Hello,

We wash solar arrays on farm and warehouse roofs, and we want to stop sending people onto wet glass with poles. Please design a tracked robot that washes the panels, driven by radio by one person at the roof's edge. We need 25 a year.

Our roofs slope up to 20 degrees. The robot works six-hour days on glass between 5 and 50 °C, in spray (IP44). Each pass should clean at least 1.2 m at 20 m/min or more. Neighbouring panels can be up to 3 degrees out of line across the robot. Whatever scrubs must lift 30 mm clear for dry driving, and adjust for 10 mm of wear. The average pressure under the tracks must stay below 6 kPa.

At the ridge we have a three-pole 16 A, 230 V CEE outlet behind a 30 mA breaker, and water through 10 mm tube. The water can reach 10 bar; at 3 bar we can spare 8 L/min. Anything hanging from the ridge to the robot may load it with up to 150 N. It must never end up under the tracks, however often the robot turns the same way.

The robot must stop by itself before it drives over an edge of the array. It must also stop when the radio link is lost or someone hits a stop button.

A crane puts it on the roof from a single hook, and two people then shift it by hand, so keep it under 85 kg. It travels on a trailer bed of 2.1 x 1.7 m.

Our builder is a sheet-metal and machining jobbing shop. It has no budget for moulds or press tools at this number, and two fitters put the machines together on a bench.

Regards,
Operations, roof washing

**Design reasoning**

**What the roof asks**

I budget 65 kg, but the parts as drawn add up to about 81 kg with 7.5 kg of ballast, still to be weighed. On 20 degrees that pulls downhill with 81 × 9.81 × sin 20 = 272 N. I allow 140 N more for brush, rolling and the lines, whose 150 N pulls down the slope with 51 N, so the tracks must push with about 410 N. The weight on the glass is 747 N across the slope, so the tread must grip with 0.55.

Power could come from a battery. Rated draw is 31 A at 24 V, or 0.74 kW, and six hours of that is 4.5 kWh. At 150 Wh/kg the pack weighs 30 kg, against 4.6 kg for a sealed mains supply, and takes the robot past 85 kg. A hose has to come down from the ridge anyway, so a mains lead comes with it. The 1,500 W supply gives 62 A, against 51 A with all three drives at their peak.

**Tracks that hold on wet glass**

Each track is an AT10 belt, 120 wide and 2,080 long, on two 56-tooth pulleys 760 apart. A V guide in the middle of the belt runs in grooves in pulleys and rollers, and keeps the belt on when the robot skids round a turn. Five rollers per side spread the weight. The tread is 10 mm of open-cell natural rubber sponge, bonded on; I expect it to grip wet glass with 0.8.

A 200 W motor at 3,000 rpm gives 0.64 N m. Through a 75:1 worm gearbox at 55% that is 26 N m, or 292 N at the 89 mm pitch radius. Two tracks push with 584 N. Speed is 40 rpm × 0.56 m = 22.4 m/min. An in-line planetary drive wastes less, but motor, brake and gearbox would overhang the side plate by over 200 mm. The worm gearbox is 86 mm wide and lays the motor along the side plate. A spring-applied brake sits on each motor's tail. At the 40 N m peak, the 16.5 mm left under the drive shaft's gearbox keyseat sees 16 × 40,000 / (π × 16.5³) = 45 MPa in torsion. That leaves out the keyseat's notch and the belt's bending at the hub, so the fatigue strength in stainless 303 isn't shown, and is to be worked out before release.

Acetal pulleys grow in the sun, so a rigidly set belt would tighten and slacken. Each idler block is therefore pushed through 16 disc springs. I estimate 520 N per stack at 20 °C, 460 N at 5 °C and 630 N at 50 °C. At 5 °C each run of the belt carries 460 N. Peak drive takes 225 N off the slack run, so it stays tight.

**One roller, level with the glass**

Three 400 mm discs would just reach 1.2 m, but they leave strips between their circles and need three driven spindles. I choose one roller, 180 across with 1,400 of bristles, ahead of the tracks and turning against them, so that it sweeps dirt forward. Its 32 × 2 aluminium tube carries about 3 kg over 1,468 mm and sags 0.8 mm, which 65 mm bristles don't notice. One 200 W motor through 12:1 and a 1:1 toothed belt gives 6 N m at 250 rpm. The jackshaft between them runs in a jaw coupling and a self-aligning bearing, so the end plate needn't line up exactly with the gearbox.

The head hangs on one 16 mm pin that lets it roll 5 degrees each way. Rubber buffers centre it, and a soft wheel at each end meets rising glass before any metal does. The drive makes the left side 16 N m heavier; the right buffer, preloaded 3.2 mm at 65 N/mm, answers with 208 N at 75 mm. A hand knob tilts the lift frame from -2 to +5 degrees, which moves the brush from 15 mm lower to 38 mm higher.

Eight flat-fan nozzles at 0.9 L/min and 3 bar use 7.2 L/min.

**Keeping hose and lead out from under the tracks**

Lines that trail on the glass get driven over at the first turn. I carry them on a swivelling boom that reaches 1.06 m from its axis. The tracks' rear corners lie 0.77 m from that axis and the ends of the rear bar 0.94 m. Only the front corners of hood and belt guard, up to 1.12 m away, lie outside the circle. A boom with an end stop would wind up the lines when the robot keeps turning one way, so water passes a rotary union and mains a slip ring.

The 150 N at the tip puts 158 N m on the mast, or 1.6 kN on each of two 6008 bearings 100 apart, against a static rating of about 11 kN. Four stays take this to the side plates, so that the 4 mm deck doesn't carry it alone. The lifting eye sits over the mast.

**Stopping at an edge**

Four ultrasonic sensors look down outside the tracks. The front pair stands 140 mm ahead of the brush axis, the rear pair at the ends of the bar. I estimate 85 to 110 mm to stop from full speed. The stop button, the radio receiver's relays and a watchdog relay lie in series in the supply of contactors, brakes and water valve. Any of them stops the robot, whatever the main processor does.

**Making 25**

Without moulds, flat and folded work is laser-cut. Side plates are 5052, 4 mm, on a 10 mm inside radius; the deck is 6061 and needs 16 mm. Shafts, hubs and posts are turned, and the few blocks are milled. Cross members, lift frame and brush beam are welded from square tube. The control box, with 13 glands in straight and slanted walls, is printed in PA12, as are the covers, the belt guard and the bell mouth over which the lines leave. Motors, gearboxes, belts, bearings, brush segments, valve and all electrics but the control board are bought.

The fitters join the cross members and lift frame to the side plates, then build the tracks. Each belt goes on with its idler right back, before the outer plate closes the track. Deck, rear panel with its bar and ballast, mast and control box follow. Brush head and boom come last.

For service, the right buffer's screw is backed off, and the head comes off with its pin, three plugs and one push-in hose. With the idle end plate off and two spring pins out, both brush segments slide off.

Motor, brake and Hall sensor cores share one cable per track. Saddles on the cross members hold the mains lead, the brush motor's cable and the front sensors' leads.

**Check**

- Cleaned width: met, 1.4 m. Speed: met at rated motor speed, 22.4 m/min.
- 20 degree slope: thrust met, 584 N against 410 N. Grip, and turning on the slope, are to be tested.
- Tipping: this is the weak spot. Facing downhill with the boom forward, the lines tip the robot with 150 N × 0.85 m = 128 N m, against an estimated 140 N m without ballast. Making the rear bar of steel and not aluminium gives about 14 N m of that. A hard stop at a grip of 0.8 slows the robot with 945 N × (0.8 × cos 20 − sin 20) = 387 N. The robot's 326 N of that acts about 150 mm up and the lines' 61 N at the boom, 400 mm up. That is 73 N m more, and would lift the tail until the head's wheels touch. The rear bar therefore carries two steel flats, 400 × 50 × 25 and 7.5 kg together, bolted on above and below. They add 7.5 × 9.81 × 0.92 m = 68 N m, which makes 208 N m against 201 N m. Those 7 N m rest on estimates, so the tail isn't sure to stay down: the centre of mass must be found by weighing before release, and if it lies too far forward, longer bar arms must set the ballast further back. Backing downhill with the boom behind, I estimate 180 N m against 270 N m. 20 degrees is the limit, to be tested.
- Pressure: met, 795 N / 0.182 m² = 4.4 kPa on average and 5.2 kPa with the lines' 150 N. It is higher toward the front.
- Mass: about 81 kg with ballast, over my own budget. That leaves only 4 kg below 85 kg, so it is to be weighed complete. Two people lift 41 kg each, by four handles on the outer plates.
- Trailer: met, 1.84 × 1.54 m with the boom turned forward.
- Panels 3 degrees out of line: the head rolls 5 degrees each way. With bristles that just touch, though, a wheel starts to level it only after 15 mm of rise, so contact at the low end is to be tested. The knob is therefore set 1.4 turns below first touch, which runs the brush 9 mm lower: the wheels then stand 15 − 9 × 355 / 430 = 7.6 mm up, and the low end still touches. Worn by 10 mm, it needs 14 mm, or 2.1 turns. Lift and wear: met, 38 and 15 mm.
- Water: 7.2 L/min, met. 10 bar: valve, union and elbow are rated for just that, but polyurethane tube holds less when warm. Its rating at 50 °C is to be confirmed before release, and if that is below 10 bar, the ridge needs a pressure reducer. The whole is to be leak-tested.
- Mains: met, about 7 A from the 16 A outlet.
- IP44: the mains inlet is IP44; the printed box is to be spray-tested.
- 5 to 50 °C and six-hour days: belt tension and heat in the control box are to be tested. So are the motors and the power supply, whose makers' ratings at 50 °C are needed first.
- Lines clear of the tracks: met at the boom, but missed beyond it, where slack can lie in the robot's way. Hose and lead need sprung reels at the ridge to take it in, with a pull still to be worked out within the 150 N, and are then to be tested. A wound lead runs hot, so its reel must be rated for 7 A wound up at 50 °C.
- Edge stop, lost link and stop button: to be tested.
- Lifting on one hook: to be proof-loaded with the ballast on. Its 7.5 kg on the bar, 755 mm behind the eye, shifts the centre of mass back by 7.5 × 755 / 81 = 70 mm, so how low the tail hangs is to be tried too.

The model that follows has no reels yet, and shows the brush at first touch. Its release waits for the reels and for the points above that are due before it; the brush height is only a turn of the knob.

design.py (build123d, millimetres) builds the pieces and their assembly, and ends with product, the parts list, where each made piece names the folder of its shop programs. Its other words: bodies: what moves as one, the first standing still; joins: how the copies of a body hold; joints: a tree, each at 0 in the pose drawn; stops: copies that meet at the end of a range; couples: gears, screws, belts and cables; followers: pushed along until they touch; rolls: how it runs on the floor; springs: their two ends; cables: drawn only; order: each copy with the way it comes from, and how far; show: about six seconds of the product at work; along: threaded on before the wire is fixed; bends: pressed aside as the other moves; carries: the load of its use; yearly: how many are made in a year; spec: the ratings, loads, sizes and flows of such a product; drives: what moves each axis; tools: tool points with their payload. Part 1 of 5:

FILE: design.py
"""Tracked solar panel washing robot: two belt tracks, a levelling roller brush and a swivelling hose boom.

x points to the right, y forward, z away from the glass. Flat pieces that stand along the robot are drawn
with their X forward and their Y up; turned pieces are lists of (diameter, where it ends) along their Z.
"""
import math
from contextlib import contextmanager

from build123d import *


EDGE = 0.5  # lead-in chamfer of turned pieces
EDGE_BREAK = 0.3  # the cut edges of plates that a hand meets are broken so far
PITCH = {3: 0.5, 4: 0.7, 5: 0.8, 6: 1.0, 8: 1.25, 10: 1.5, 12: 1.75}
CLEAR = {3: 3.4, 4: 4.5, 5: 5.5, 6: 6.6, 8: 9.0}
G14, G14_PITCH, G14_DRILL = 13.16, 1.337, 11.8  # ISO 228 G1/4
R18, R18_PITCH = 9.73, 0.907  # ISO 7 R1/8, which seals in its thread
FINE = 1.5  # pitch of glands, plugs and bearing nuts

# Tracks: AT10 belt 120 x 2080 with a K13 guide
TRACK_X, TRACK_W = 440, 120
AXLE_Y, AXLE_Z = 380, 101
TEETH, TOOTH_PITCH, TOOTH_H = 56, 10, 2.5
PULLEY_D, PULLEY_W = 176.4, 116
MODULE, SHIFT, FLANK, WIDER, GAP_R = 3, 1.82, 20, 3.6, 0.8  # a gear hob, set out and fed sideways, cuts the AT10 gap: 2.5 deep, flanks at 26 degrees, with 1 of play for the acetal's growth at 50 C
GUIDE_W, GUIDE_H, GUIDE_FLANK, GUIDE_GAP, GUIDE_DEPTH = 13, 6.5, 19, 14, 7.2  # the K13 wedge and its V groove
TREAD_T, TREAD_HOLES, TREAD_HOLE_D = 10, 100, 8
BELT_R = AXLE_Z - TREAD_T
DISH_D, DISH_FLOOR_D, WEB_T = 160, 155, 16
WEB_HOLE_D, WEB_HOLE_R = 32, 58
HUB_D, HUB_FLANGE_D, HUB_BOLT_R = 52, 88, 36
HUB_X = 410  # inner end of both hubs
ROLLER_D, ROLLER_Y = 50, (-240, -120, 0, 120, 240)
ROLLER_Z = AXLE_Z - PULLEY_D / 2 + TOOTH_H + ROLLER_D / 2
TRACK_SPACERS = ((-240, 155), (40, 155), (250, 132))
TAKE_UP = (-25, 3)  # forward to tension the belt; from 20.4 back its guide clears the rims and it slips off
BLOCK_BACK, BLOCK_FRONT, BLOCK_W, BLOCK_T, BLOCK_BORE, TONGUE_L, TONGUE_W, TONGUE_T = 36, 18, 29, 19, 14, 30, 20, 4.6
LUG_Y, LUG_L, LUG_W, LUG_T, LUG_HOLE, JACK_L = 284, 20, 44, 20, 14, 70
DISC, DISCS, STACK_L = (8.2, 18, 0.8), 16, 16.8  # DIN 2093, 20.8 free: each stack is set to 520 N at 20 C, and gives 460 N at 5 C and 630 N at 50 C
PLUNGER_BORE, PLUNGER_KEEPER, PLUNGER_RANGE = (8, 24.5), 12.8, (-3.7, 3.3)  # out until its neck meets the keeper screw, in until it bottoms
PLATE_WINDOW, PLATE_WINDOW_Z, PLATE_WINDOW_PITCH = (157, 60, 20), 89, 185
HANDLE_Y, HANDLE_Z, HANDLE_SPAN = (-120, 300), 150, 160  # one on each side of the centre of mass
HOUSING_D, HOUSING_T, HOUSING_BOLT_R, SHAFT_HOLE_D = 92, 6, 37.5, 36  # four M6 on a 75 circle, as on the gearbox
HOUSING_DOWEL, DOWEL_SLIP, DOWEL_SLOT = (4, 10), 4.03, 6  # two are pressed into each housing, and slip into a hole and a slot of its plate
WORM_RATIO, WORM_OFFSET, GEARBOX_HALF = 75, 40, 43
SHAFT_X = 281.5  # inner end of a drive shaft

# Chassis
PLATE_T, SIDE_R = 4, 10
SIDE_X, OUTER_X = 375, 505  # the two faces between which a track runs
INNER_X = SIDE_X - PLATE_T
SIDE_TOP, SIDE_BOTTOM, SIDE_NOSE, SIDE_FLANGE, SIDE_FLANGE_Y = 222, 25, 535, 40, (-290, 500)
REAR_Y, REAR_EAR, REAR_EAR_Z = -480, 75, (80, 214)
TUBE, TUBE_WALL, TUBE_R = 30, 3, 3
CROSS_MEMBERS = ((-130, 145), (190, 145), (498, 130))
CROSS_TURNS = (0, 0, 90)  # the front end plates stand upright, so that their screws lie clear of the belts
CROSS_END, CROSS_HOLE, SOCKET_HOLE = (76, 46, 8), 26, 16
SADDLE_X, SADDLE_REACH, SADDLE_T, SADDLE_RISE, SADDLE_PILOT = (110, 230), 14, 4, 11, 3.5  # where cables pass the cross members
DECK_Z, DECK_BOLT_X, DECK_TAB_BOLT, DECK_TAB_Z = 160, 80, (50, 130), 116
DECK_R = 16  # inside the fold of the rear tab, four thicknesses for 6061-T6
DECK_TOP = DECK_Z + PLATE_T
PANEL_T, PANEL_R, PANEL_BOTTOM, PANEL_FLANGE = 3, 4, 80, 50
PANEL_BOLT_X, PANEL_BOLT_Z = 346, (96, 200)
LAMP_X, LAMP_Z, LAMP_W, LAMP_H, LAMP_HOLE = 250, 156, 88, 68, 42
BAR_Y, BAR_Z, BAR_D, BAR_WALL, BAR_L = -655, 140, 34, 3, 1064
BALLAST, BALLAST_SLOT, BALLAST_SEAT, BALLAST_SCREW_X = (400, 50, 25), (16, 3), 15.02, 150  # the bar beds on the edges of the slots; the flats end short of the signal lamps
ARM_X, ARM_T, ARM_BOLT_Z, ARM_PINCH_Z, ARM_LUG = 312, 15, (120, 160), 108, 14
ARM_PLAY = 0.5  # the open clamp passes the bar with its zinc and its paint
FRONT_SENSOR = (970, 148)  # where its bracket is screwed on: so far ahead that the robot stops at an edge with brush and gauge wheels on the glass
CAP_L, CAP_WINDOW, CAP_SCREW, CAP_SCREW_D, CAP_PEG, WINDOW_D = 40, 26, 8, 4, 4.2, 15  # the rear sensors lie in the bar's caps, and look down 18 outside the tracks
BRACKET_W, BRACKET_DROP, BRACKET_REACH, BRACKET_HOLE = 40, 24, 29, 10
GROMMET_X, GROMMET_Z, GROMMET_D = 275, 98, 12

# Control box
LID = ((0, -350), (143, -225), (143, -40), (80, 30), (-80, 30), (-143, -40), (-143, -225))
LID_Z, LID_T, GASKET_T, GASKET_GAP = 228, 3, 3, 2
BOX_INSET, BOX_WALL, BOX_RIM, BOX_SCREW_INSET, BOX_FOOT = 8, 3, 22, 15, 4
BOX_X, BOX_H = LID[1][0] - BOX_INSET, LID_Z - GASKET_GAP - DECK_TOP
BOX_FEET = [(s * 68, -255) for s in (1, -1)]
HEAT_POSTS = [(s * 104, y) for s in (1, -1) for y in (-180, -56)]  # hold box and tray, and lead the drivers' heat into the deck
O_RING, O_RING_SEAT = (14, 2.5), (18, 4.9)  # squeezed 20%
SEAL_LEAD, SEAL_LEAD_ANGLE, SEAL_EDGE_R = 1.5, 20, 0.5  # ISO 3601-2 lead-in of the seat and of the post
SEAL_FLARE = SEAL_LEAD * math.tan(math.radians(SEAL_LEAD_ANGLE))
TRAY_Z, TRAY_T, GLAND_Z = 178, 4, 198
SIGNAL_GLANDS = (-168, -138, -108)  # M12 in the side walls, with room for a socket on every cap and nut: rear lamp, rear sensor, stop button or valve
SUPPLY_GLAND, TRACK_GLAND = -204, -72  # M20 for cables of 6 to 13
SENSOR_GLAND, BRUSH_GLAND = -19, 19  # M12 and M20, from the middle of the slanted front walls
SIDE_PLUGS = (-182, -162, -142, -122)  # rear lamp, rear sensor, front sensor, stop button or valve
BOARD_Y, BOARD_L, BOARD_W, BOARD_T, BOARD_HOLE, BOARD_Z = -152, 130, 76, 1.6, (50, 33), 188
FRONT_PLUGS, REAR_PLUGS, TOP_PLUG_Y = (-30, -10, 10, 30), (-36, -12, 12, 30), 32  # drivers and receiver; contactors, beacon and supply
DRIVER, DRIVERS = (72, 44, 28), ((-52, -88), (52, -88), (-20, -38))
CONTACTOR, CONTACTORS = (40, 28, 34), ((-48, -215), (0, -262))
FUSES, FUSES_AT, RECEIVER, FOOT_HOLE = (60, 36, 30), (40, -215), (50, 30, 12), 6
CHOPPER, CHOPPER_AT = (40, 28, 28), (62, -38)
ANTENNA_Y, ANTENNA_R, ANTENNA_OPENING, ANTENNA_H, ANTENNA_SCREW, BEACON_Y = -86, 80, 66, 28, 45, -298
SUPPLY_Y, SUPPLY_SIZE, SUPPLY_HOLE = -305, (144, 290, 66), (45, 95)
STOP_Y = SUPPLY_Y - SUPPLY_HOLE[1]  # the mushroom stands 15 clear of the rear panel's flange
VALVE_Y, VALVE_HOLE, EARTH_AT = 255, 18, (-70, 20)

# Mast and stays
MAST_Y, MAST_D, MAST_SPIGOT_D, COLLAR_Z, COLLAR_T, MAST_TOP = 100, 82, 76, 272, 8, 296
MAST_BEARINGS = (164, 264)  # 6008
SPINDLE_Z, SPINDLE_TOP, SPINDLE_BORE = 80, 376, 28.5
SPINDLE_SLOT = (11, 120, 149)  # the mains lead passes here to the slip ring
SPINDLE_POCKET, POCKET_Z = (8, 0, 16, 1), 332  # sizes as for a key; the head block's set screw stands in it
LANCE_D, LANCE_WALL, LANCE_Z = 8, 1, (97, 419)  # takes the water through the spindle without a joint
DRAIN_D, DRAIN_R, MAINS_D, MAINS_R = 3.5, 11, 8, 9.8  # the spindle's drains, and the 3G1.5 lead beside the lance
TIE_BOLTS = [(sx * 48, sy * 28) for sx in (1, -1) for sy in (1, -1)]
TIE_NIP = 0.2  # the sleeves are shorter than the mast's barrel, so that deck and collar spring onto its shoulders
TORQUE_PIN = -52  # behind the mast's axis
STAY_RUN, STAY_RISE, STAY_ANGLE, STAY_X, BALL_W = 355, 58, 40, 347, 16
STAY_DX, STAY_DY = STAY_RUN * math.cos(math.radians(STAY_ANGLE)), STAY_RUN * math.sin(math.radians(STAY_ANGLE))
STAY_SLOPE, STAY_L = math.degrees(math.atan2(STAY_RISE, STAY_RUN)), 305
STAY_HUB_X, REAR_STAY_Y, FRONT_STAY_Y, STAY_Z = STAY_X - STAY_DX, MAST_Y - 36, MAST_Y, SIDE_TOP + BALL_W / 2

# Boom, drawn with X along it from the mast, Y up and Z across
BOOM_Z, BOOM_TURN, BOOM_GAP, BOOM_T = 432, 15, 56, 2.5
BOOM_NOSE, BOOM_HEAD, BOOM_SHOULDER, BOOM_WAIST, BOOM_TIP = 118, (30, 125), (-35, 125), (-660, 42), (-1056, 92)
BOOM_WINDOW = ((-380, 16), (-104, 53), (-140, 0))
BOOM_ARROW = ((-1000, 48), (-808, 0), (-970, 0))
BOOM_HOLES, BOOM_SPACER_X = ((-745, 30), (-610, 24)), (-150, -270, -390, -510)
BOOM_POSTS = [(-1040, y) for y in (-74, 0, 74)]
LINE_SLOT = 12  # the upper two posts end this short of the far plate: lead and hose are laid in from above, plugs and all
HAND_HOLE_R = 70  # under the diamond covers, to reach the lance's elbow
HEAD_BLOCK_L, HEAD_BLOCK_H, HEAD_BLOCK_BORE, HEAD_SCREW_X, HEAD_SCREW_Y = 66, 50, 36, 25, (85, 112)
EYE_BOSS_D, EYE_BOSS_H = 44, 19
DIAMOND_R, DIAMOND_FOOT, DIAMOND_H, DIAMOND_SCREW, DIAMOND_T = 96, 82, 30, 105, 2
INLET_X, INLET_HOLE, INLET_RISE = -425, 26, 40
INLET_GLAND, BOOM_EARTH, INLET_CHAMBER = (INLET_X + 9, 0), (INLET_X - 14, 0), 50
INLET_FLANGE, INLET_GASKET_T, INLET_GAP = 70, 1.5, 1.25  # squeezed 17%
WATER_X, WATER_L, WATER_H, WATER_LEAN, WATER_SCREW, WATER_OUTLET = -555, 40, 84, 10, (13, 10), -18
LINE_CLAMP, CLAMP_HALF, CLAMP_PITCH = (-1001, -36), (30, 36, 13.5), 20  # DIN 3015-3 size 1
MOUTH_R, MOUTH_CHEEK_R, MOUTH_THROAT, MOUTH_TOP, MOUTH_EAR, MOUTH_PLAY = 40, 35, 12, -22, 15, 0.4  # the bell mouth's floor and cheeks, over which the lines leave
HOSE_D, PUSH_IN_L, PUSH_IN_DEPTH = 10, 18, 15  # polyurethane tube 10 x 7 and its push-in sockets

# Lift frame and brush head
LIFT_Y, LIFT_Z, KNOB_X, KNOB_Z, PAD_T = 400, 185, 283, 248, 3
KNOB_Y, LEVER_L, LIFT_RANGE, KNOB_TURNS = CROSS_MEMBERS[2][0], 103, (-2, 5), (-820, 2070)  # the brush from 15 lower to 38 higher
LIFT_STOP_X, LIFT_STOP_REACH, LIFT_STOP_R = 340, 85, 8  # at the top of the lift they meet the side plates' flanges
PAD_Z = CROSS_MEMBERS[2][1] + TUBE / 2
LIFT_TUBE_L, LIFT_ARM_T = 726.5, 8
LIFT_ARM_WINDOW = ((455, 190, 15), (565, 200, 12))
BUSH_D, PIN_D = 18, 16  # flanged polymer bushes 16 x 18
CLEVIS_W, CLEVIS_Y, CLEVIS_Z, CLEVIS_SCREWS = 60, (592, 698), (168, 235), ((603, 219), (624, 200))
ROLL, BUFFER_X, BUFFER_H, STOP_PLATE, STOP_SCREW_X, DOWEL = 5, 75, 30, (190, 40, 6), 18, (4, 10)
BUFFER_PRELOAD = 3.2  # the right buffer's screw sets it once the head is pinned on
BEAM_Y, BEAM, BEAM_L, BOSS_D, BOSS_SEAT, BOSS_L = 660, 40, 1024, 30, 30.2, 44
RIB_X, RIB_T, RIB_R, RIB_END = (378, 502), 8, 117, 50
RIB_NOSE, RIB_TIE, RIB_SADDLE = ((900, 193, 8), (925, 140, 10), (981, 148, 9)), (927, 176), (685, 138)  # the outer ribs carry the front sensors and their leads
RIB_WINDOWS = ((640, 120, 10), (698, 100, 13), (698, 118, 13)), ((703, 198, 10), (704, 174, 10), (738, 202, 8))  # a light head keeps the tail down on a slope
BEAM_SCREW_X, BEAM_SCREW_Z = (395, 485), 175  # they hold the saddles of the front sensors' cables
BRUSH_Y, BRUSH_Z, BRUSH_D, BRISTLE_L, CORE_D, CORE_L, CORE_PIN = 830, 90, 180, 700, 50, 718, 709
CORE_GAP = 6  # between the two cores, for their cut length and their growth in the sun; the last tufts lean over it
HOOD_Z, HOOD_R, HOOD_T, HOOD_X, HOOD_SKIRTS = 110, 105, 1, 740, (72, 90)
HOOD_SCREWS, RING_SCREWS, RING_T, END_T = (160, 110, 65), (140, 88, 35), 12, 6  # angles over the hood, from the front
BRUSH_RATIO, BRUSH_BELT_SPAN, BRUSH_BELT_ANGLE, BRUSH_TEETH = 12, 255, 20, 32  # HTD 675-5M-15
TENSIONER, TENSIONER_D, TENSIONER_SLOT = (160, -16), 28, (-8, -42)  # on the back of the lower run, which is the slack one; along and across the guard
JACK_Y = BRUSH_Y - BRUSH_BELT_SPAN * math.cos(math.radians(BRUSH_BELT_ANGLE))
JACK_Z = BRUSH_Z + BRUSH_BELT_SPAN * math.sin(math.radians(BRUSH_BELT_ANGLE))
BRUSH_PULLEY_X, BRUSH_PULLEY_W, MOTOR_PILOT_D, MOTOR_BOLT_R, MOTOR_SHAFT = 750, 22, 40, 26, (14, 36)
COUPLING_D, COUPLING_HUB, COUPLING_GAP, SPIDER_T, SPIDER_CORE = 30, 18.5, 13, 10, 14  # jaw coupling size 14 with long hubs
JACK_X = RIB_X[0] - RIB_T / 2 + MOTOR_SHAFT[1] + COUPLING_GAP
GUARD_R, GUARD_H, GUARD_WALL, GUARD_EARS = 36, 39, 2.5, [(x, y) for x in (60, 200) for y in (44, -44)]
PIPE_Y, PIPE_Z, PIPE_D, PIPE_WALL, PIPE_INLET_X = 702, 64, 25, 5, 130
PLUG_COLLAR, PIPE_COLLAR_R, TAPER_STAND = 10, 21, 2  # a taper thread seals before its hexagon meets the pipe
NOZZLES, NOZZLE_DIP = 8, 40  # 175 apart; at the lowest setting each fan is still 220 wide
NOZZLE_X = [(2 * k + 1 - NOZZLES) * BRISTLE_L / NOZZLES for k in range(NOZZLES)]
GAUGE, GAUGE_D, GAUGE_AXLE = (755, 45), 60, (8, 20)  # 3 over the glass at the lowest setting, and 18 under the end plates
FLAP_H, FLAP_T, FLAP_TOP = 80, 1.5, 108

# Blind threads: size and depth
SHAFT_THREAD, AXLE_THREAD, ROLLER_THREAD, SPACER_THREAD, STUB_THREAD = (8, 18), (8, 18), (6, 14), (8, 18), (5, 13)
BOOM_SPACER_THREAD, BOOM_POST_THREAD, ARM_THREAD, RIB_THREAD, EYE_THREAD = (5, 12), (8, 16), (8, 19), (4, 13), (12, 24)
PLATE_THREAD, CLEVIS_THREAD, STOP_THREAD, TRAY_THREAD = (6, 14), (8, 19), (6, 12), (5, 8)
PLUG_THREAD, CAP_THREAD, FOOT_THREAD, UNION_THREAD = (8, 13), (18, 19), (30, 17), (G14, 11)
COUPLING_DEPTH, STRAINER_DEPTH, OUTLET_DEPTH, WATER_BORE, PLUG_DEPTH = 12, 12, 10, (10, WATER_H - 13), 18
STRAINER_CHAMBER = (18.5, 36)  # the screen seats in its roof, above the outlet

# Turned pieces. A bearing's seat on a shaft is up to 0.02 under, so that the ring slides on.
HOUSING = [(HOUSING_D, HOUSING_T), (54, 15)], [(41.98, 12), (SHAFT_HOLE_D, 15)]  # seat for a 6004
JACK_HOUSING = [(HOUSING_D, HOUSING_T), (59, 21)], [(46.98, 18), (SHAFT_HOLE_D, 21)]  # seat for a self-aligning 2204
DRIVE_SHAFT = [(19.98, 93), (25, 122.5), (30, HUB_X - SHAFT_X), (25, 227.5), (19.98, 239)], None
DRIVE_HUB = [(44, 14), (HUB_FLANGE_D, 22), (HUB_D - 0.05, 46)], [(25.03, 46)]
IDLER_HUB = [(HUB_D - 0.05, 14), (HUB_FLANGE_D, 22), (HUB_D - 0.05, 60)], [(41.98, 12), (SHAFT_HOLE_D, 48), (41.98, 60)]
IDLER_AXLE = [(13.95, 23), (19.98, 69.5), (25, 105.5), (19.98, 152), (13.95, 175)], None
PLUNGER = [(DISC[1], 4), (7.9, 26.8), (4.5, 39.3), (7.9, 42.3)], None
IDLER_SPACER = [(26, 34.9)], [(20.2, 34.9)]
ROLLER_BORE = [(27.92, 8.3), (25, PULLEY_W - 8.3), (27.92, PULLEY_W)]  # seats for 6001
ROLLER_AXLE = [(11.98, 15), (15, 115), (11.98, OUTER_X - SIDE_X)], None
ROLLER_SPACER = [(16, 6.8)], [(12.2, 6.8)]
TRACK_SPACER = [(16, OUTER_X - SIDE_X)], None
HEAT_POST = [(8, 12), (6.2, 15), (O_RING[0], 15 + BOX_FOOT + BOX_WALL), (24, 15 + TRAY_Z - DECK_TOP)], None
MAST = [(MAST_SPIGOT_D, PLATE_T), (MAST_D, COLLAR_Z - DECK_Z), (MAST_SPIGOT_D, MAST_TOP - DECK_Z)], [(67.98, 19), (63, 104), (67.98, MAST_TOP - DECK_Z)]
TIE_SLEEVE = [(14, COLLAR_Z - DECK_TOP - TIE_NIP)], [(CLEAR[8], COLLAR_Z - DECK_TOP - TIE_NIP)]
MAST_SLEEVE = [(46, 85)], [(40.3, 85)]
SPINDLE = [(34.95, 70), (40, 82), (37.7, 86), (40, 199), (45, 227), (35.96, 274), (32.7, 277.5), (35, SPINDLE_TOP - SPINDLE_Z)], None  # seat and thread are one size
LANCE_FOOT = [(34, 3), (27.8, 6), (FOOT_THREAD[0], 17), (14, 26)], None
LANCE_SOCKET, UNION_CORE = (LANCE_D + 0.1, 6), 15
BAR_CAP = [(BAR_D - 2 * BAR_WALL - 0.3, CAP_L), (BAR_D, CAP_L + 4)], None
CAP_BORE = (17, 37)
PIPE_PLUG = [(20, 11), (17.8, 14), (PIPE_D, 14 + PLUG_COLLAR)], None
STAY = [(16, STAY_L)], None
BOOM_SPACER = [(12, BOOM_GAP)], None
BOOM_POST = [(16, BOOM_GAP)], None
GUIDE_POST = [(22, BOOM_GAP - LINE_SLOT)], None
LIFT_JOURNAL = [(23.8, 10), (44, 16), (PIN_D - 0.06, 22)], [(5, 22)]
KNOB_BUSH = [(26, 3), (18.06, 34)], [(10, 34)]
PIVOT_BOSS = [(BOSS_D, BOSS_L)], [(BUSH_D, BOSS_L)]
PIVOT_PIN = [(PIN_D, 30), (32, 35), (PIN_D - 0.05, 163.5)], None
PIN_NOSE, PIN_GRIP, PIN_GRIP_AT = (9, 12), (8, 70), 8  # a taper that finds the bushes, and a cross bar to draw it by
JACKSHAFT = [(13.98, COUPLING_HUB), (25, 299), (19.98, 326.5), (14.98, 348.5)], None
BRUSH_TUBE_D, BRUSH_TUBE_WALL, STUB_SEAT = 32, 2, (28.5, 43)  # both ends are reamed for the stubs
STUB, STUB_HOLLOW = [(STUB_SEAT[0] + 0.05, 40), (BRUSH_TUBE_D, 64)], (22, 55)  # pressed in to its collar, the spigot holds over 60 N m
DRIVE_STUB = [*STUB, (25, 68), (19.98, 89.5), (14.98, 111.5)], None
IDLE_STUB = [*STUB, (25, 66.5), (19.98, 81.5)], None  # floats 1.5 each way in its bearing
STUB_X = BRISTLE_L - STUB[0][1]
STUB_PIN = CORE_PIN - STUB_X  # through the collar, clear of the tube
PULLEY_SPACER = [(26, BRUSH_PULLEY_X - HOOD_X)], [(20.2, BRUSH_PULLEY_X - HOOD_X)]

# Keys to DIN 6885 (width, height, length, depth in the shaft)
GEARBOX_KEY, HUB_KEY, PULLEY_KEY = (6, 6, 50, 3.5), (8, 7, 36, 4), (5, 5, 16, 3)
GEARBOX_KEY_AT, HUB_KEY_AT, KEY_RUN_OUT, HUB_SET_SCREW, COUPLING_KEY_AT = 25.5, 148.5, 10, 7, 9
LINCH_PIN_AT, LINCH_PIN_D, PIN_DOWEL = 147.2, 4.7, 11.5

X, Y, Z = Vector(1, 0, 0), Vector(0, 1, 0), Vector(0, 0, 1)
BASE = (Align.CENTER, Align.CENTER, Align.MIN)
CUT = Mode.SUBTRACT


# ---------------------------------------------------------------- outlines and features

def polar(radius, degrees, about=(0, 0)):
    return about[0] + radius * math.cos(math.radians(degrees)), about[1] + radius * math.sin(math.radians(degrees))


def square_pattern(radius, about=(0, 0)):
    """Four holes on a circle, at the corners of an upright square."""
    return [polar(radius, 45 + 90 * k, about) for k in range(4)]


def both(x, y):
    return [(x, y), (-x, y)]


def corners(x, y):
    return both(x, y) + both(x, -y)


def mirrored(half):
    """A closed outline, anticlockwise, from its upper half taken right to left."""
    return [*half, *[(x, -y) for x, y in reversed(half) if y]]


def inset(outline, depth):
    """The corners of a convex outline, moved in by depth from every side."""
    moved = []
    for a, b, c in zip(outline[-1:] + outline, outline, outline[1:] + outline[:1]):
        coming, going = (Vector(b) - Vector(a)).normalized(), (Vector(c) - Vector(b)).normalized()
        inward = (going - coming).normalized()
        corner = Vector(b) + inward * (depth / abs(coming.cross(inward).Z))
        moved.append((corner.X, corner.Y))
    return moved


def rounded(outline, radius):
    with BuildSketch() as sketch:
        Polygon(*outline, align=None)
        fillet(sketch.vertices(), radius)
    return sketch.sketch


def wrap(*circles):
    """The face inside a band that is drawn tight round circles (x, y, radius), taken anticlockwise. One of negative radius presses on its back."""
    pairs = list(zip(circles, circles[1:] + circles[:1]))
    normals = [math.degrees(math.atan2(b[1] - a[1], b[0] - a[0]) - math.acos((a[2] - b[2]) / math.dist(a[:2], b[:2]))) for a, b in pairs]
    edges = []
    for (a, b), arrives, leaves in zip(pairs, normals[-1:] + normals, normals):
        sweep = (leaves - arrives) % math.copysign(360, a[2])
        edges.append(Edge.make_three_point_arc(*(polar(a[2], arrives + sweep * part, a) for part in (0, 0.5, 1))))
        edges.append(Edge.make_line(polar(a[2], leaves, a), polar(b[2], leaves, b)))
    return Face(Wire(edges))


def contour(steps, inside=False):
    """The (radius, z) points of turned steps, with a chamfer on every corner that stands out."""
    points, start, out = [], 0, -1 if inside else 1
    radii = [-out * math.inf, *(d / 2 for d, _ in steps), -out * math.inf]
    for before, r, after, (_, end) in zip(radii, radii[1:], radii[2:], steps):
        rise, fall = (min(EDGE, out * (r - beside)) for beside in (before, after))
        points += [(r - out * rise, start), (r, start + EDGE)] if rise > 0 else [(r, start)]
        points += [(r, end - EDGE), (r - out * fall, end)] if fall > 0 else [(r, end)]
        start = end
    return [b for a, b in zip([None, *points], points) if not a or math.dist(a, b) > 1e-6]


def v_grooved(d, sunk=0):
    """The outside of a wheel with the V groove for the belt's guide; sunk: how far its rim lies inside the belt's land."""
    slope, middle = math.tan(math.radians(GUIDE_FLANK)), PULLEY_W / 2
    flank = [(d / 2, GUIDE_GAP / 2 - sunk * slope), (d / 2 + sunk - GUIDE_DEPTH, GUIDE_GAP / 2 - GUIDE_DEPTH * slope)]
    rim = contour([(d, PULLEY_W)])
    return [*rim[:2], *((r, middle - z) for r, z in flank), *((r, middle + z) for r, z in reversed(flank)), *rim[2:]]


def profiles(steps):
    outside, inside = steps
    return contour(outside), inside and contour(inside, inside=True)


def half_section(outside, inside=None):
    inside = inside or [(0, outside[0][1]), (0, outside[-1][1])]
    return Face(Wire.make_polygon([(r, 0, z) for r, z in [*outside, *reversed(inside)]]))


def length_of(steps):
    return steps[0][-1][1]


def bend_section(thickness, radius, leg):
    """A right-angle bend and its leg. The sheet arrives along X between Y = 0 and its thickness, and turns to -Y."""
    with BuildSketch() as sketch:
        with Locations((0, -radius)):
            Circle(radius + thickness)
            Circle(radius, mode=CUT)
            Rectangle(radius + thickness, radius + thickness, align=Align.MIN, mode=Mode.INTERSECT)
        with Locations((radius, -radius)):
            Rectangle(thickness, leg - radius - thickness, align=(Align.MIN, Align.MAX))
    return sketch.sketch


def square_tube(size):
    with BuildSketch() as sketch:
        RectangleRounded(size, size, TUBE_R)
        Rectangle(size - 2 * TUBE_WALL, size - 2 * TUBE_WALL, mode=CUT)
    return sketch.sketch


def holes(points, d):
    with Locations(*points):
        Circle(d / 2, mode=CUT)


def rod(d, start, way, length, mode=Mode.ADD):
    with Locations(Plane(origin=start, z_dir=way)):
        Cylinder(d / 2, length, align=BASE, mode=mode)


def bore(d, start, way, depth):
    rod(d, start, way, depth, CUT)


def tapped(size, depth, start, way, pitch=None):
    """A blind thread, and its core hole three pitches deeper."""
    pitch = pitch or PITCH[size]
    bore(size, start, way, depth)
    bore(size - pitch, start, way, depth + 3 * pitch)


def drilled(d, start, way, depth):
    """A blind hole that ends in the drill's point."""
    revolve(Plane(origin=start, z_dir=way) * half_section([(d / 2, 0), (d / 2, depth), (0, depth + 0.3 * d)], [(0, 0)]), Axis(start, way), mode=CUT)


def lead_in(d, start, way):
    with Locations(Plane(origin=start, z_dir=way)):
        Cone(d / 2 + EDGE, d / 2, EDGE, align=BASE, mode=CUT)


def block(x, y, z, mode=Mode.ADD):
    with Locations((x[0], y[0], z[0])):
        Box(x[1] - x[0], y[1] - y[0], z[1] - z[0], align=Align.MIN, mode=mode)


def hexagon(flats, z0, z1, mode=Mode.ADD):
    outline = [(*polar(flats / math.sqrt(3), 60 * k), z0) for k in range(6)]
    extrude(Face(Wire.make_polygon(outline)), amount=z1 - z0, dir=Z, mode=mode)


def keyseat(key, d, middle, longer=0):
    """A seat for the key in the +X side of a shaft of diameter d; longer runs it out toward Z = 0."""
    width, _, length, depth = key
    reach = (length - width) / 2
    outline = wrap((middle - reach - longer, 0, width / 2), (middle + reach, 0, width / 2))
    extrude(Plane(origin=(d / 2 - depth, 0, 0), x_dir=Z, z_dir=X) * outline, amount=depth + 1, dir=X, mode=CUT)


def keyway_top(key, d):
    return d / 2 - key[3] + key[1] + 0.3


def keyway(key, d, length):
    """The key's way through a hub, on its +X side."""
    block((0, keyway_top(key, d)), (-key[0] / 2, key[0] / 2), (0, length), CUT)


def pyramid(radius, height, base):
    corner_points = [(*polar(radius, 90 * k), base) for k in range(4)]
    sides = [Face(Wire.make_polygon([a, b, (0, 0, base + height)])) for a, b in zip(corner_points, corner_points[1:] + corner_points[:1])]
    return Solid(Shell([Face(Wire.make_polygon(corner_points[::-1])), *sides]))


def dowel_pattern(about=(0, 0)):
    """The two dowels of a bearing housing, between its screws."""
    return [polar(HOUSING_BOLT_R, angle, about) for angle in (0, 180)]


def dowel_seats(shaft):
    """A hole for one dowel, and for the other a slot that points at it: their distance needn't match the housing's."""
    hole, slot = dowel_pattern(shaft)
    holes([hole], DOWEL_SLIP)
    with Locations(slot):
        SlotOverall(DOWEL_SLOT, DOWEL_SLIP, mode=CUT)


def foot_holes(size, about=(0, 0)):
    """The two screws of a bought module."""
    return [(about[0] + x, about[1]) for x, _ in both(size[0] / 2 + FOOT_HOLE, 0)]


def on_guard(x, y):
    """A point of the belt guard, which is drawn from the brush's axis toward the jackshaft, in the end plate."""
    return polar(y, 90 - BRUSH_BELT_ANGLE, polar(x, 180 - BRUSH_BELT_ANGLE, (BRUSH_Y, BRUSH_Z)))


def boom_edge(x):
    """Half the boom's depth between its shoulder and its waist."""
    return BOOM_WAIST[1] + (BOOM_SHOULDER[1] - BOOM_WAIST[1]) * (x - BOOM_WAIST[0]) / (BOOM_SHOULDER[0] - BOOM_WAIST[0])


def slant_wall(s, along, out=0):
    """A point at the glands' height on the box's slanted front wall, from its middle forward and outward."""
    rear, front = (Vector(s * x, y, GLAND_Z) for x, y in inset(LID, BOX_INSET)[2:4])
    forward = (front - rear).normalized()
    return (rear + front) / 2 + forward * along + forward.cross(Z) * (s * out)


BOOM_SPACERS = [(x, s * round(boom_edge(x) - 11)) for x in BOOM_SPACER_X for s in (1, -1)]
HEAD_SCREWS = [point for y in HEAD_SCREW_Y for point in both(HEAD_SCREW_X, y)]
BLOCK_SCREWS = [(x, s * y) for x, y in HEAD_SCREWS for s in (1, -1)]
DIAMOND_SCREWS = [polar(DIAMOND_SCREW, 90 * k) for k in range(4)]
CROSS_BOLTS = [polar(s * CROSS_HOLE, turn, member) for member, turn in zip(CROSS_MEMBERS, CROSS_TURNS) for s in (1, -1)]
LUG_BOLTS = [(LUG_Y, AXLE_Z + s * LUG_HOLE) for s in (1, -1)]
HOUSING_BOLTS = square_pattern(HOUSING_BOLT_R, (-AXLE_Y, AXLE_Z))
HANDLE_BOLTS = [(y + s * HANDLE_SPAN / 2, HANDLE_Z) for y in HANDLE_Y for s in (1, -1)]
SADDLE_SCREW_X = [s * (x + SADDLE_REACH) for x in SADDLE_X for s in (1, -1)]
DECK_BOLTS = [point for y, _ in CROSS_MEMBERS[:2] for point in both(DECK_BOLT_X, y)]
SUPPLY_BOLTS = [(x, SUPPLY_Y + y) for x, y in corners(*SUPPLY_HOLE)]
LID_SCREWS = inset(LID, BOX_SCREW_INSET)
ANTENNA_SCREWS = [polar(ANTENNA_SCREW, 90 * k) for k in range(4)]
BOARD_SCREWS = [(x, BOARD_Y + y) for x, y in corners(*BOARD_HOLE)]
MODULES = [*((DRIVER, spot) for spot in DRIVERS), *((CONTACTOR, spot) for spot in CONTACTORS), (FUSES, FUSES_AT), (CHOPPER, CHOPPER_AT)]
GLANDS = [*((d, Vector(s * BOX_X, y, GLAND_Z), s * X) for d, row in ((12, SIGNAL_GLANDS), (20, (SUPPLY_GLAND, TRACK_GLAND))) for s in (1, -1) for y in row),
          *((d, slant_wall(s, along), slant_wall(s, along, 1) - slant_wall(s, along)) for d, s, along in ((12, 1, SENSOR_GLAND), (12, -1, SENSOR_GLAND), (20, -1, BRUSH_GLAND)))]
CAP_X, PIPE_X = BAR_L / 2 - CAP_L, HOOD_X - PLUG_COLLAR
BEAM_CABLE = (BEAM_Y - BEAM / 2 - SADDLE_RISE, BEAM_SCREW_Z - SADDLE_REACH)
HOOD_AXIS = (BRUSH_Y, HOOD_Z)
HOOD_SCREW_X = [s * x for x in (*RIB_X, HOOD_X - RING_T / 2) for s in (1, -1)]
RING_HOLES = [polar(HOOD_R - RING_T / 2, angle, HOOD_AXIS) for angle in RING_SCREWS]
NOZZLE_WAY = Vector(0, *polar(1, -NOZZLE_DIP))
WATER_WAY = Vector(*polar(1, 90 + WATER_LEAN), 0)
CLEVIS_SLOT = BOSS_L + 2.4  # over the flanges of both bushes
CLEVIS_ROOF = (BEAM / 2 + CLEVIS_W / 2 * math.sin(math.radians(ROLL))) / math.cos(math.radians(ROLL))  # the beam meets it at full roll


# ---------------------------------------------------------------- track units

def track_plate_holes():
    """What the inner and the outer plate of a track have in common."""
    holes([(-AXLE_Y, AXLE_Z)], SHAFT_HOLE_D)
    holes([*HOUSING_BOLTS, *LUG_BOLTS, *((y, ROLLER_Z) for y in ROLLER_Y)], CLEAR[6])
    holes(TRACK_SPACERS, CLEAR[8])
    with Locations((AXLE_Y + sum(TAKE_UP) / 2, AXLE_Z)):
        RectangleRounded(TONGUE_L + TAKE_UP[1] - TAKE_UP[0], TONGUE_W + 0.8, 2, mode=CUT)
    with Locations((0, PLATE_WINDOW_Z)), GridLocations(PLATE_WINDOW_PITCH, 0, 3, 1):
        RectangleRounded(*PLATE_WINDOW, mode=CUT)


def make_right_side_plate():
    rear, top = REAR_Y + SIDE_R + PLATE_T, SIDE_TOP - SIDE_R - PLATE_T
    (low, high), (back, front) = REAR_EAR_Z, SIDE_FLANGE_Y
    with BuildPart() as part:
        with BuildSketch():
            Polygon((rear, low), (-420, SIDE_BOTTOM), (440, SIDE_BOTTOM), (SIDE_NOSE, 100), (SIDE_NOSE, 175), (front, top),
                    (back, top), (-370, 180), (-432, 180), (-452, high), (rear, high), align=None)
            track_plate_holes()
            holes(CROSS_BOLTS, CLEAR[8])
            holes([(LIFT_Y, LIFT_Z)], BUSH_D)
        extrude(amount=PLATE_T)
        extrude(Plane(origin=(back, top, 0), x_dir=Y, z_dir=X) * bend_section(PLATE_T, SIDE_R, SIDE_FLANGE), amount=front - back, dir=X)
        extrude(Plane(origin=(rear, low, 0), x_dir=-X, z_dir=Y) * bend_section(PLATE_T, SIDE_R, REAR_EAR), amount=high - low, dir=Y)
        for y in (REAR_STAY_Y - STAY_DY, FRONT_STAY_Y + STAY_DY):
            bore(CLEAR[8], (y, SIDE_TOP, STAY_X - INNER_X), -Y, PLATE_T)
        for x, heights in ((PANEL_BOLT_X, PANEL_BOLT_Z), (ARM_X, ARM_BOLT_Z)):
            for z in heights:
                bore(CLEAR[8], (REAR_Y, z, x - INNER_X), X, PLATE_T)
    return part.part


def make_left_side_plate():
    return mirror(make_right_side_plate(), Plane.XY)


def make_outer_plate():
    radius = AXLE_Z - SIDE_BOTTOM
    with BuildPart() as part:
        with BuildSketch():
            add(wrap((-AXLE_Y, AXLE_Z, radius), (AXLE_Y + TAKE_UP[0], AXLE_Z, radius)))
            track_plate_holes()
            holes(HANDLE_BOLTS, CLEAR[6])
            dowel_seats((-AXLE_Y, AXLE_Z))
            with Locations((HANDLE_Y[0], 147), (130, 147)):
                SlotOverall(120, 30, mode=CUT)
        extrude(amount=PLATE_T)
    return part.part


def pulley_profiles():
    near, far = (PULLEY_W - WEB_T) / 2, (PULLEY_W + WEB_T) / 2
    seat = [(r, near + z) for r, z in contour([(HUB_D, WEB_T)], inside=True)]
    return v_grooved(PULLEY_D), [(DISH_D / 2, 0), (DISH_FLOOR_D / 2, near), *seat, (DISH_FLOOR_D / 2, far), (DISH_D / 2, PULLEY_W)]


def tooth_gap():
    """An AT10 gap about X, open beyond the tips. The head of the belt's tooth bears on its floor."""
    flank, root, tip = math.radians(FLANK), MODULE * (TEETH / 2 + SHIFT - 1.25), PULLEY_D / 2 + 1

    def on_flank(radius, side):
        roll = math.acos(MODULE * TEETH / 2 * math.cos(flank) / radius)
        half = (math.pi / 2 - 2 * SHIFT * math.tan(flank) + WIDER / MODULE) / TEETH + (math.tan(roll) - roll) - (math.tan(flank) - flank)
        return polar(radius, side * math.degrees(half))

    flanks = [Edge.make_three_point_arc(*(on_flank(r, side) for r in (root, (root + tip) / 2, tip))) for side in (1, -1)]
    gap = Face(Wire([*flanks, *(Edge.make_line(on_flank(r, 1), on_flank(r, -1)) for r in (root, tip))]))
    return gap.fillet_2d(GAP_R, gap.vertices().sort_by(Axis.X)[:2])


def make_pulley():
    with BuildPart() as part:
        revolve(half_section(*pulley_profiles()), Axis.Z)
        with BuildSketch():
            with PolarLocations(0, TEETH):
                add(tooth_gap())
            with PolarLocations(WEB_HOLE_R, 4):
                Circle(WEB_HOLE_D / 2)
            with Locations(*square_pattern(HUB_BOLT_R)):
                Circle(CLEAR[6] / 2)
        extrude(amount=PULLEY_W, mode=CUT)
    return part.part


def make_drive_hub():
    with BuildPart() as part:
        revolve(half_section(*profiles(DRIVE_HUB)), Axis.Z)
        for x, y in square_pattern(HUB_BOLT_R):
            bore(6, (x, y, 0), Z, length_of(DRIVE_HUB))
        keyway(HUB_KEY, 25, length_of(DRIVE_HUB))
        bore(6, (0, 0, HUB_SET_SCREW), X, HUB_D / 2)
    return part.part


def make_idler_hub():
    with BuildPart() as part:
        revolve(half_section(*profiles(IDLER_HUB)), Axis.Z)
        for x, y in square_pattern(HUB_BOLT_R):
            bore(6, (x, y, 0), Z, length_of(IDLER_HUB))
    return part.part


def flange_housing(steps):
    with BuildPart() as part:
        revolve(half_section(*profiles(steps)), Axis.Z)
        for x, y in square_pattern(HOUSING_BOLT_R):
            bore(CLEAR[6], (x, y, 0), Z, HOUSING_T)
        for x, y in dowel_pattern():
            bore(HOUSING_DOWEL[0], (x, y, 0), Z, HOUSING_T)
    return part.part


def make_bearing_housing():
    return flange_housing(HOUSING)


def make_drive_shaft():
    with BuildPart() as part:
        revolve(half_section(*profiles(DRIVE_SHAFT)), Axis.Z)
        tapped(*SHAFT_THREAD, (0, 0, 0), Z)
        tapped(*SHAFT_THREAD, (0, 0, length_of(DRIVE_SHAFT)), -Z)
        keyseat(GEARBOX_KEY, 20, GEARBOX_KEY_AT, KEY_RUN_OUT)
        keyseat(HUB_KEY, 25, HUB_KEY_AT)
    return part.part


def turned(steps, thread=None, depth=0):
    """A plain turned piece, with the same blind thread in both ends if it has one."""
    with BuildPart() as part:
        revolve(half_section(*profiles(steps)), Axis.Z)
        if thread:
            tapped(thread, depth, (0, 0, 0), Z)
            tapped(thread, depth, (0, 0, length_of(steps)), -Z)
    return part.part


def make_idler_axle():
    return turned(IDLER_AXLE, *AXLE_THREAD)


def make_idler_spacer():
    return turned(IDLER_SPACER)


def roller_profiles():
    return v_grooved(ROLLER_D, TOOTH_H), contour(ROLLER_BORE, inside=True)


def make_roller():
    with BuildPart() as part:
        revolve(half_section(*roller_profiles()), Axis.Z)
    return part.part


def make_roller_axle():
    return turned(ROLLER_AXLE, *ROLLER_THREAD)


def make_roller_spacer():
    return turned(ROLLER_SPACER)


def make_track_spacer():
    return turned(TRACK_SPACER, *SPACER_THREAD)


SPRING_SEAT = Vector(-BLOCK_BACK, 0, TONGUE_T + BLOCK_T / 2)
KEEPER_SEAT = SPRING_SEAT + (PLUNGER_KEEPER, BLOCK_W / 2, 0)


def make_axle_block():
    """Its tongue slides in the plate's slot and carries one end of the idler axle; its tail guides the spring's plunger."""
    with BuildPart() as part:
        with BuildSketch():
            RectangleRounded(TONGUE_L, TONGUE_W, 3)
        extrude(amount=TONGUE_T)
        with BuildSketch(Plane.XY.offset(TONGUE_T)):
            with Locations(((BLOCK_FRONT - BLOCK_BACK) / 2, 0)):
                RectangleRounded(BLOCK_BACK + BLOCK_FRONT, BLOCK_W, 3)
        extrude(amount=BLOCK_T)
        bore(BLOCK_BORE, (0, 0, 0), Z, TONGUE_T + BLOCK_T)
        lead_in(BLOCK_BORE, (0, 0, 0), Z)
        drilled(PLUNGER_BORE[0], SPRING_SEAT, X, PLUNGER_BORE[1])
        lead_in(PLUNGER_BORE[0], SPRING_SEAT, X)
        bore(4, KEEPER_SEAT, -Y, BLOCK_W / 2)
    return part.part


def make_plunger():
    """The jack screw bears on its head, and the disc springs ride on its shank."""
    return turned(PLUNGER)


def make_jack_lug():
    with BuildPart() as part:
        with BuildSketch():
            RectangleRounded(LUG_L, LUG_W, 3)
            holes([(0, s * LUG_HOLE) for s in (1, -1)], 6)
        extrude(amount=LUG_T)
        bore(8, (-LUG_L / 2, 0, LUG_T / 2), X, LUG_L)
    return part.part


def round_the_track(radius, count, first=0):
    """Evenly spaced planes along a track's loop at this radius, the first so many pitches from the middle of its lower run; their Y points outward."""
    arc = math.pi * radius
    for k in range(count):
        laps, run = divmod((first + k) * (4 * AXLE_Y + 2 * arc) / count + AXLE_Y, 2 * AXLE_Y + arc)
        turn = math.degrees(max(run - 2 * AXLE_Y, 0) / radius)
        yield Rot(0, 0, 180 * laps) * Pos(min(run, 2 * AXLE_Y) - AXLE_Y, 0) * Rot(0, 0, turn + 180) * Pos(0, radius)


def make_tread():
    """Open-cell natural rubber sponge, which wicks the water film away: it grips wet glass with 0.8, and a 20 degree roof asks 0.6. Listed as foam"""
    with BuildPart() as part:
        with BuildSketch():
            SlotCenterToCenter(2 * AXLE_Y, 2 * AXLE_Z)
            SlotCenterToCenter(2 * AXLE_Y, 2 * BELT_R, mode=CUT)
        extrude(amount=TRACK_W / 2, both=True)
        with Locations(*round_the_track(BELT_R + TREAD_T / 2, TREAD_HOLES, 0.5)):
            Cylinder(TREAD_HOLE_D / 2, TREAD_T + 2, rotation=(90, 0, 0), mode=CUT)
    return part.part


# ---------------------------------------------------------------- chassis

CROSS_L = 2 * (INNER_X - CROSS_END[2])


def make_cross_tube():
    with BuildPart() as part:
        extrude(Plane.YZ * square_tube(TUBE), amount=CROSS_L / 2, both=True)
        for x, _ in both(DECK_BOLT_X, 0):
            bore(CLEAR[6], (x, 0, 0), Z, TUBE)
            bore(SOCKET_HOLE, (x, 0, 0), -Z, TUBE)
        for x in SADDLE_SCREW_X:
            bore(SADDLE_PILOT, (x, 0, -TUBE / 2), Z, TUBE)
    return part.part


def make_cross_end():
    with BuildPart() as part:
        with BuildSketch():
            RectangleRounded(*CROSS_END[:2], 6)
            holes(both(CROSS_HOLE, 0), 8)
        extrude(amount=CROSS_END[2])
    return part.part

def make_deck():
    """The spine that carries supply, control box, mast and valve"""
    rear, narrow = REAR_Y + DECK_R + PLATE_T, 85
    half = [(narrow, rear), (narrow, -230), (118, -190), (118, -55), (100, -20), (100, 210), (50, 285)]
    with BuildPart() as part:
        with BuildSketch():
            Polygon(*half, *[(-x, y) for x, y in reversed(half)], align=None)
            holes([(0, MAST_Y)], MAST_SPIGOT_D + 0.3)
            holes([*((x, MAST_Y + y) for x, y in TIE_BOLTS), *both(STAY_HUB_X, FRONT_STAY_Y), *HEAT_POSTS, (0, MAST_Y + TORQUE_PIN)], CLEAR[8])
            holes(DECK_BOLTS, CLEAR[6])
            holes([*SUPPLY_BOLTS, *both(VALVE_HOLE, VALVE_Y), EARTH_AT], CLEAR[5])
            with Locations((0, SUPPLY_Y)):
                RectangleRounded(100, 130, 20, mode=CUT)
        extrude(amount=PLATE_T)
        extrude(Plane(origin=(narrow, rear, 0), x_dir=-Y, z_dir=-X) * bend_section(PLATE_T, DECK_R, DECK_TOP - DECK_TAB_Z), amount=2 * narrow, dir=-X)
        for x, z in both(*DECK_TAB_BOLT):
            bore(CLEAR[6], (x, REAR_Y, z - DECK_Z), Y, PLATE_T)
    return part.part


def make_rear_panel():
    """Drawn as seen from behind."""
    top = SIDE_TOP - PANEL_R - PANEL_T
    with BuildPart() as part:
        with BuildSketch():
            with Locations((0, PANEL_BOTTOM)):
                Rectangle(2 * SIDE_X, top - PANEL_BOTTOM, align=(Align.CENTER, Align.MIN))
            holes([point for z in PANEL_BOLT_Z for point in both(PANEL_BOLT_X, z)], CLEAR[8])
            holes([point for z in ARM_BOLT_Z for point in both(ARM_X, z)], CLEAR[8])
            holes(both(*DECK_TAB_BOLT), CLEAR[6])
            holes([point for s in (1, -1) for point in both(LAMP_X, LAMP_Z + s * LAMP_HOLE)], CLEAR[4])
            holes(both(GROMMET_X, GROMMET_Z), GROMMET_D)
            with Locations(*both(LAMP_X, LAMP_Z)):
                RectangleRounded(LAMP_W + 0.6, LAMP_H + 0.6, 8, mode=CUT)
        extrude(amount=PANEL_T)
        extrude(Plane(origin=(-SIDE_X, top, 0), x_dir=Y, z_dir=X) * bend_section(PANEL_T, PANEL_R, PANEL_FLANGE), amount=2 * SIDE_X, dir=X)
    return part.part


def make_bar_arm():
    root, ring, lug_bottom = REAR_Y - PANEL_T, 27, ARM_PINCH_Z - 9
    with BuildPart() as part:
        with BuildSketch():
            Polygon((BAR_Y - ARM_LUG, lug_bottom), (BAR_Y + ARM_LUG, lug_bottom), (BAR_Y + ARM_LUG, 114), (root, 107), (root, 173),
                    (BAR_Y, 160), (BAR_Y - ARM_LUG, BAR_Z), align=None)
            with Locations((BAR_Y, BAR_Z)):
                Circle(ring)
                Circle((BAR_D + ARM_PLAY) / 2, mode=CUT)
                Rectangle(3, 50, align=(Align.CENTER, Align.MAX), mode=CUT)
            with Locations((-548, BAR_Z)):
                SlotOverall(60, 28, mode=CUT)
        extrude(amount=ARM_T)
        bore(6, (BAR_Y, ARM_PINCH_Z, ARM_T / 2), X, ARM_LUG)
        bore(CLEAR[6], (BAR_Y, ARM_PINCH_Z, ARM_T / 2), -X, ARM_LUG)
        for z in ARM_BOLT_Z:
            tapped(*ARM_THREAD, (root, z, ARM_T / 2), -X)
    return part.part


def bar_holes():
    """For each sensor its window, the thread for its cap's screw and its cable's grommet; and the ballast's screws pass right through"""
    return [(d, (s * x, 0, 0), way) for s in (1, -1) for d, x, way in ((WINDOW_D, CAP_X + CAP_WINDOW, -Z), (CAP_SCREW_D, CAP_X + CAP_SCREW, -Z), (GROMMET_D, GROMMET_X, Y),
                                                                                 (CLEAR[8], BALLAST_SCREW_X, Z), (CLEAR[8], BALLAST_SCREW_X, -Z))]


def make_bar():
    """Galvanised steel tube under its paint: it takes the knocks, and keeps the tail down on a slope."""
    with BuildPart() as part:
        with BuildSketch(Plane.YZ):
            Circle(BAR_D / 2)
            Circle(BAR_D / 2 - BAR_WALL, mode=CUT)
        extrude(amount=BAR_L / 2, both=True)
        for hole in bar_holes():
            bore(*hole, BAR_D)
    return part.part


def make_ballast():
    """One flat lies on the bar and one under it: they keep the tail down in a hard stop on a slope."""
    (length, width, height), (slot, depth) = BALLAST, BALLAST_SLOT
    with BuildPart() as part:
        block((-length / 2, length / 2), (-width / 2, width / 2), (0, height))
        block((-length / 2, length / 2), (-slot / 2, slot / 2), (0, depth), CUT)
        for x, _ in both(BALLAST_SCREW_X, 0):
            bore(CLEAR[8], (x, 0, 0), Z, height)
    return part.part


def make_bar_cap():
    """Closes the bar, and holds a rear sensor over its window."""
    with BuildPart() as part:
        revolve(half_section(*profiles(BAR_CAP)), Axis.Z)
        bore(CAP_THREAD[0], (0, 0, 0), Z, CAP_THREAD[1])
        bore(CAP_BORE[0], (0, 0, 0), Z, CAP_BORE[1])
        bore(WINDOW_D, (0, 0, CAP_WINDOW), X, BAR_D)
        bore(CAP_PEG, (0, 0, CAP_SCREW), X, BAR_D)
    return part.part


def make_sensor_bracket():
    bend = PANEL_R + PANEL_T - BRACKET_DROP
    with BuildPart() as part:
        with BuildSketch():
            with Locations((0, bend)):
                Rectangle(BRACKET_W, 9 - bend, align=(Align.CENTER, Align.MIN))
            holes(both(BRACKET_HOLE, 0), CLEAR[5])
        extrude(amount=PANEL_T)
        extrude(Plane(origin=(-BRACKET_W / 2, bend, PANEL_T), x_dir=-Y, z_dir=X) * bend_section(PANEL_T, PANEL_R, BRACKET_REACH + 16), amount=BRACKET_W, dir=X)
        bore(18.5, (0, -BRACKET_DROP, BRACKET_REACH), Y, PANEL_T)  # for an M18 sensor
    return part.part


def make_stay():
    return turned(STAY, *SPACER_THREAD)


# ---------------------------------------------------------------- control box

def o_ring_seat():
    """The half section of a seat, from its mouth down along Z: a lead-in with both edges rounded, then the wall that seals."""
    r, depth = O_RING_SEAT[0] / 2, O_RING_SEAT[1]
    mouth = r + SEAL_FLARE
    section = half_section([(mouth + 1, -1), (mouth + 1, 0), (mouth, 0), (r, SEAL_LEAD), (r, depth)])
    return section.fillet_2d(SEAL_EDGE_R, [v for v in section.vertices() if r - EDGE < v.X < mouth + EDGE and v.Z < depth - EDGE])


def make_control_box():
    rim, floor = BOX_H - 5, BOX_FOOT + BOX_WALL
    with BuildPart() as part:
        extrude(Plane.XY.offset(BOX_FOOT) * rounded(inset(LID, BOX_INSET), 8), amount=BOX_H - BOX_FOOT)
        extrude(Plane.XY.offset(floor) * rounded(inset(LID, BOX_INSET + BOX_WALL), 5), amount=rim - floor, mode=CUT)
        extrude(Plane.XY.offset(rim) * rounded(inset(LID, BOX_RIM), 5), amount=BOX_H - rim, mode=CUT)
        for x, y in LID_SCREWS:
            rod(12, (x, y, rim), -Z, 6)
            rod(8, (x, y, BOX_H), Z, GASKET_GAP)
            bore(5, (x, y, BOX_H + GASKET_GAP), -Z, 10)
        for x, y in BOX_FEET:
            rod(12, (x, y, 0), Z, floor)
        for x, y in HEAT_POSTS:
            rod(24, (x, y, 0), Z, floor)
            bore(O_RING[0] + 0.6, (x, y, 0), Z, floor)
            revolve(Plane(origin=(x, y, floor), z_dir=-Z) * o_ring_seat(), Axis((x, y, 0), Z), mode=CUT)
        for d, seat, out in GLANDS:
            bore(d + 0.3, seat - Z * DECK_TOP + out, -out, BOX_WALL + 2)
    return part.part


def heat_post_profiles():
    """Its neck enters the O-ring with a lead-in."""
    outside, neck, shoulder = contour(HEAT_POST[0]), O_RING[0] / 2, HEAT_POST[0][1][1]
    edge = outside.index((neck - EDGE, shoulder))
    return [*outside[:edge], (neck - SEAL_FLARE, shoulder), (neck, shoulder + SEAL_LEAD), *outside[edge + 2:]], None


def make_heat_post():
    with BuildPart() as part:
        revolve(half_section(*heat_post_profiles()), Axis.Z)
        tapped(*TRAY_THREAD, (0, 0, length_of(HEAT_POST)), -Z)
    return part.part


def make_gasket():
    with BuildPart() as part:
        with BuildSketch():
            add(rounded(inset(LID, BOX_INSET), 8))
            add(rounded(inset(LID, BOX_RIM), 5), mode=CUT)
            holes(LID_SCREWS, 8.4)
        extrude(amount=GASKET_T)
    return part.part


def make_lid():
    with BuildPart() as part:
        with BuildSketch():
            add(rounded(LID, 8))
            holes(LID_SCREWS, CLEAR[4])
            holes([(0, BEACON_Y)], 16.5)
            holes([(0, ANTENNA_Y)], 10)
            holes(foot_holes(RECEIVER, (0, ANTENNA_Y)), 3)
            holes([(x, ANTENNA_Y + y) for x, y in ANTENNA_SCREWS], CLEAR[3])
        extrude(amount=LID_T)
    return part.part


def make_tray():
    """Carries the electrics and spreads the drivers' heat"""
    with BuildPart() as part:
        with BuildSketch():
            add(rounded(inset(LID, BOX_RIM + 2), 8))
            with Locations((0, CONTACTORS[1][1] - CONTACTOR[1] / 2 - 4)):
                Rectangle(2 * BOX_X, BOX_X, align=(Align.CENTER, Align.MAX), mode=CUT)
            holes(HEAT_POSTS, CLEAR[5])
            with Locations((0, BOARD_Y)):
                RectangleRounded(120, 48, 8, mode=CUT)
            holes(BOARD_SCREWS, 4.2)
            holes([point for size, spot in MODULES for point in foot_holes(size, spot)], 4)
        extrude(amount=TRAY_T)
    return part.part


def antenna_rim():
    with BuildSketch() as sketch:
        RegularPolygon(ANTENNA_R, 4)
        RegularPolygon(ANTENNA_OPENING, 4, mode=CUT)
    return sketch.sketch


def make_antenna_cover():
    """Its bosses stand on the lid, and leave the gasket its gap."""
    skirt, wall = 3, 2
    with BuildPart() as part:
        add(pyramid(ANTENNA_R, ANTENNA_H, skirt))
        add(pyramid(ANTENNA_R - 2 * wall, ANTENNA_H, 0), mode=CUT)
        extrude(antenna_rim(), amount=skirt)
        for x, y in ANTENNA_SCREWS:
            rod(7, (x, y, -GASKET_GAP), Z, 15)
            bore(2.3, (x, y, -GASKET_GAP), Z, 9)
    return part.part


def make_antenna_gasket():
    with BuildPart() as part:
        extrude(antenna_rim(), amount=GASKET_T)
    return part.part


def make_control_board():
    with BuildPart() as part:
        with BuildSketch():
            Rectangle(BOARD_L, BOARD_W)
            holes(corners(*BOARD_HOLE), 3.2)
        extrude(amount=BOARD_T)
    return part.part


# ---------------------------------------------------------------- mast and boom

def make_mast():
    return turned(MAST)


def make_mast_sleeve():
    return turned(MAST_SLEEVE)


def make_tie_sleeve():
    return turned(TIE_SLEEVE)


def lead_slot(grown=0):
    width, low, high = SPINDLE_SLOT
    with BuildSketch(Plane(origin=(0, 0, (low + high) / 2 - SPINDLE_Z), x_dir=Z, z_dir=X)) as sketch:
        SlotOverall(high - low + 2 * grown, width + 2 * grown)
    return sketch.sketch


def make_spindle():
    """M40 x 1.5 and M35 x 1.5 for the bearing nuts, M30 x 1.5 for the lance's foot"""
    with BuildPart() as part:
        revolve(half_section(*profiles(SPINDLE)), Axis.Z)
        bore(FOOT_THREAD[0], (0, 0, 0), Z, FOOT_THREAD[1])
        bore(SPINDLE_BORE, (0, 0, 0), Z, length_of(SPINDLE))
        lead_in(SPINDLE_BORE, (0, 0, length_of(SPINDLE)), -Z)
        extrude(lead_slot(), amount=20, mode=CUT)
        keyseat(SPINDLE_POCKET, HEAD_BLOCK_BORE, POCKET_Z - SPINDLE_Z)
    return part.part


def make_lance():
    with BuildPart() as part:
        with BuildSketch(Plane.YZ):
            Circle(LANCE_D / 2)
            Circle(LANCE_D / 2 - LANCE_WALL, mode=CUT)
        extrude(amount=LANCE_Z[1] - LANCE_Z[0])
    return part.part
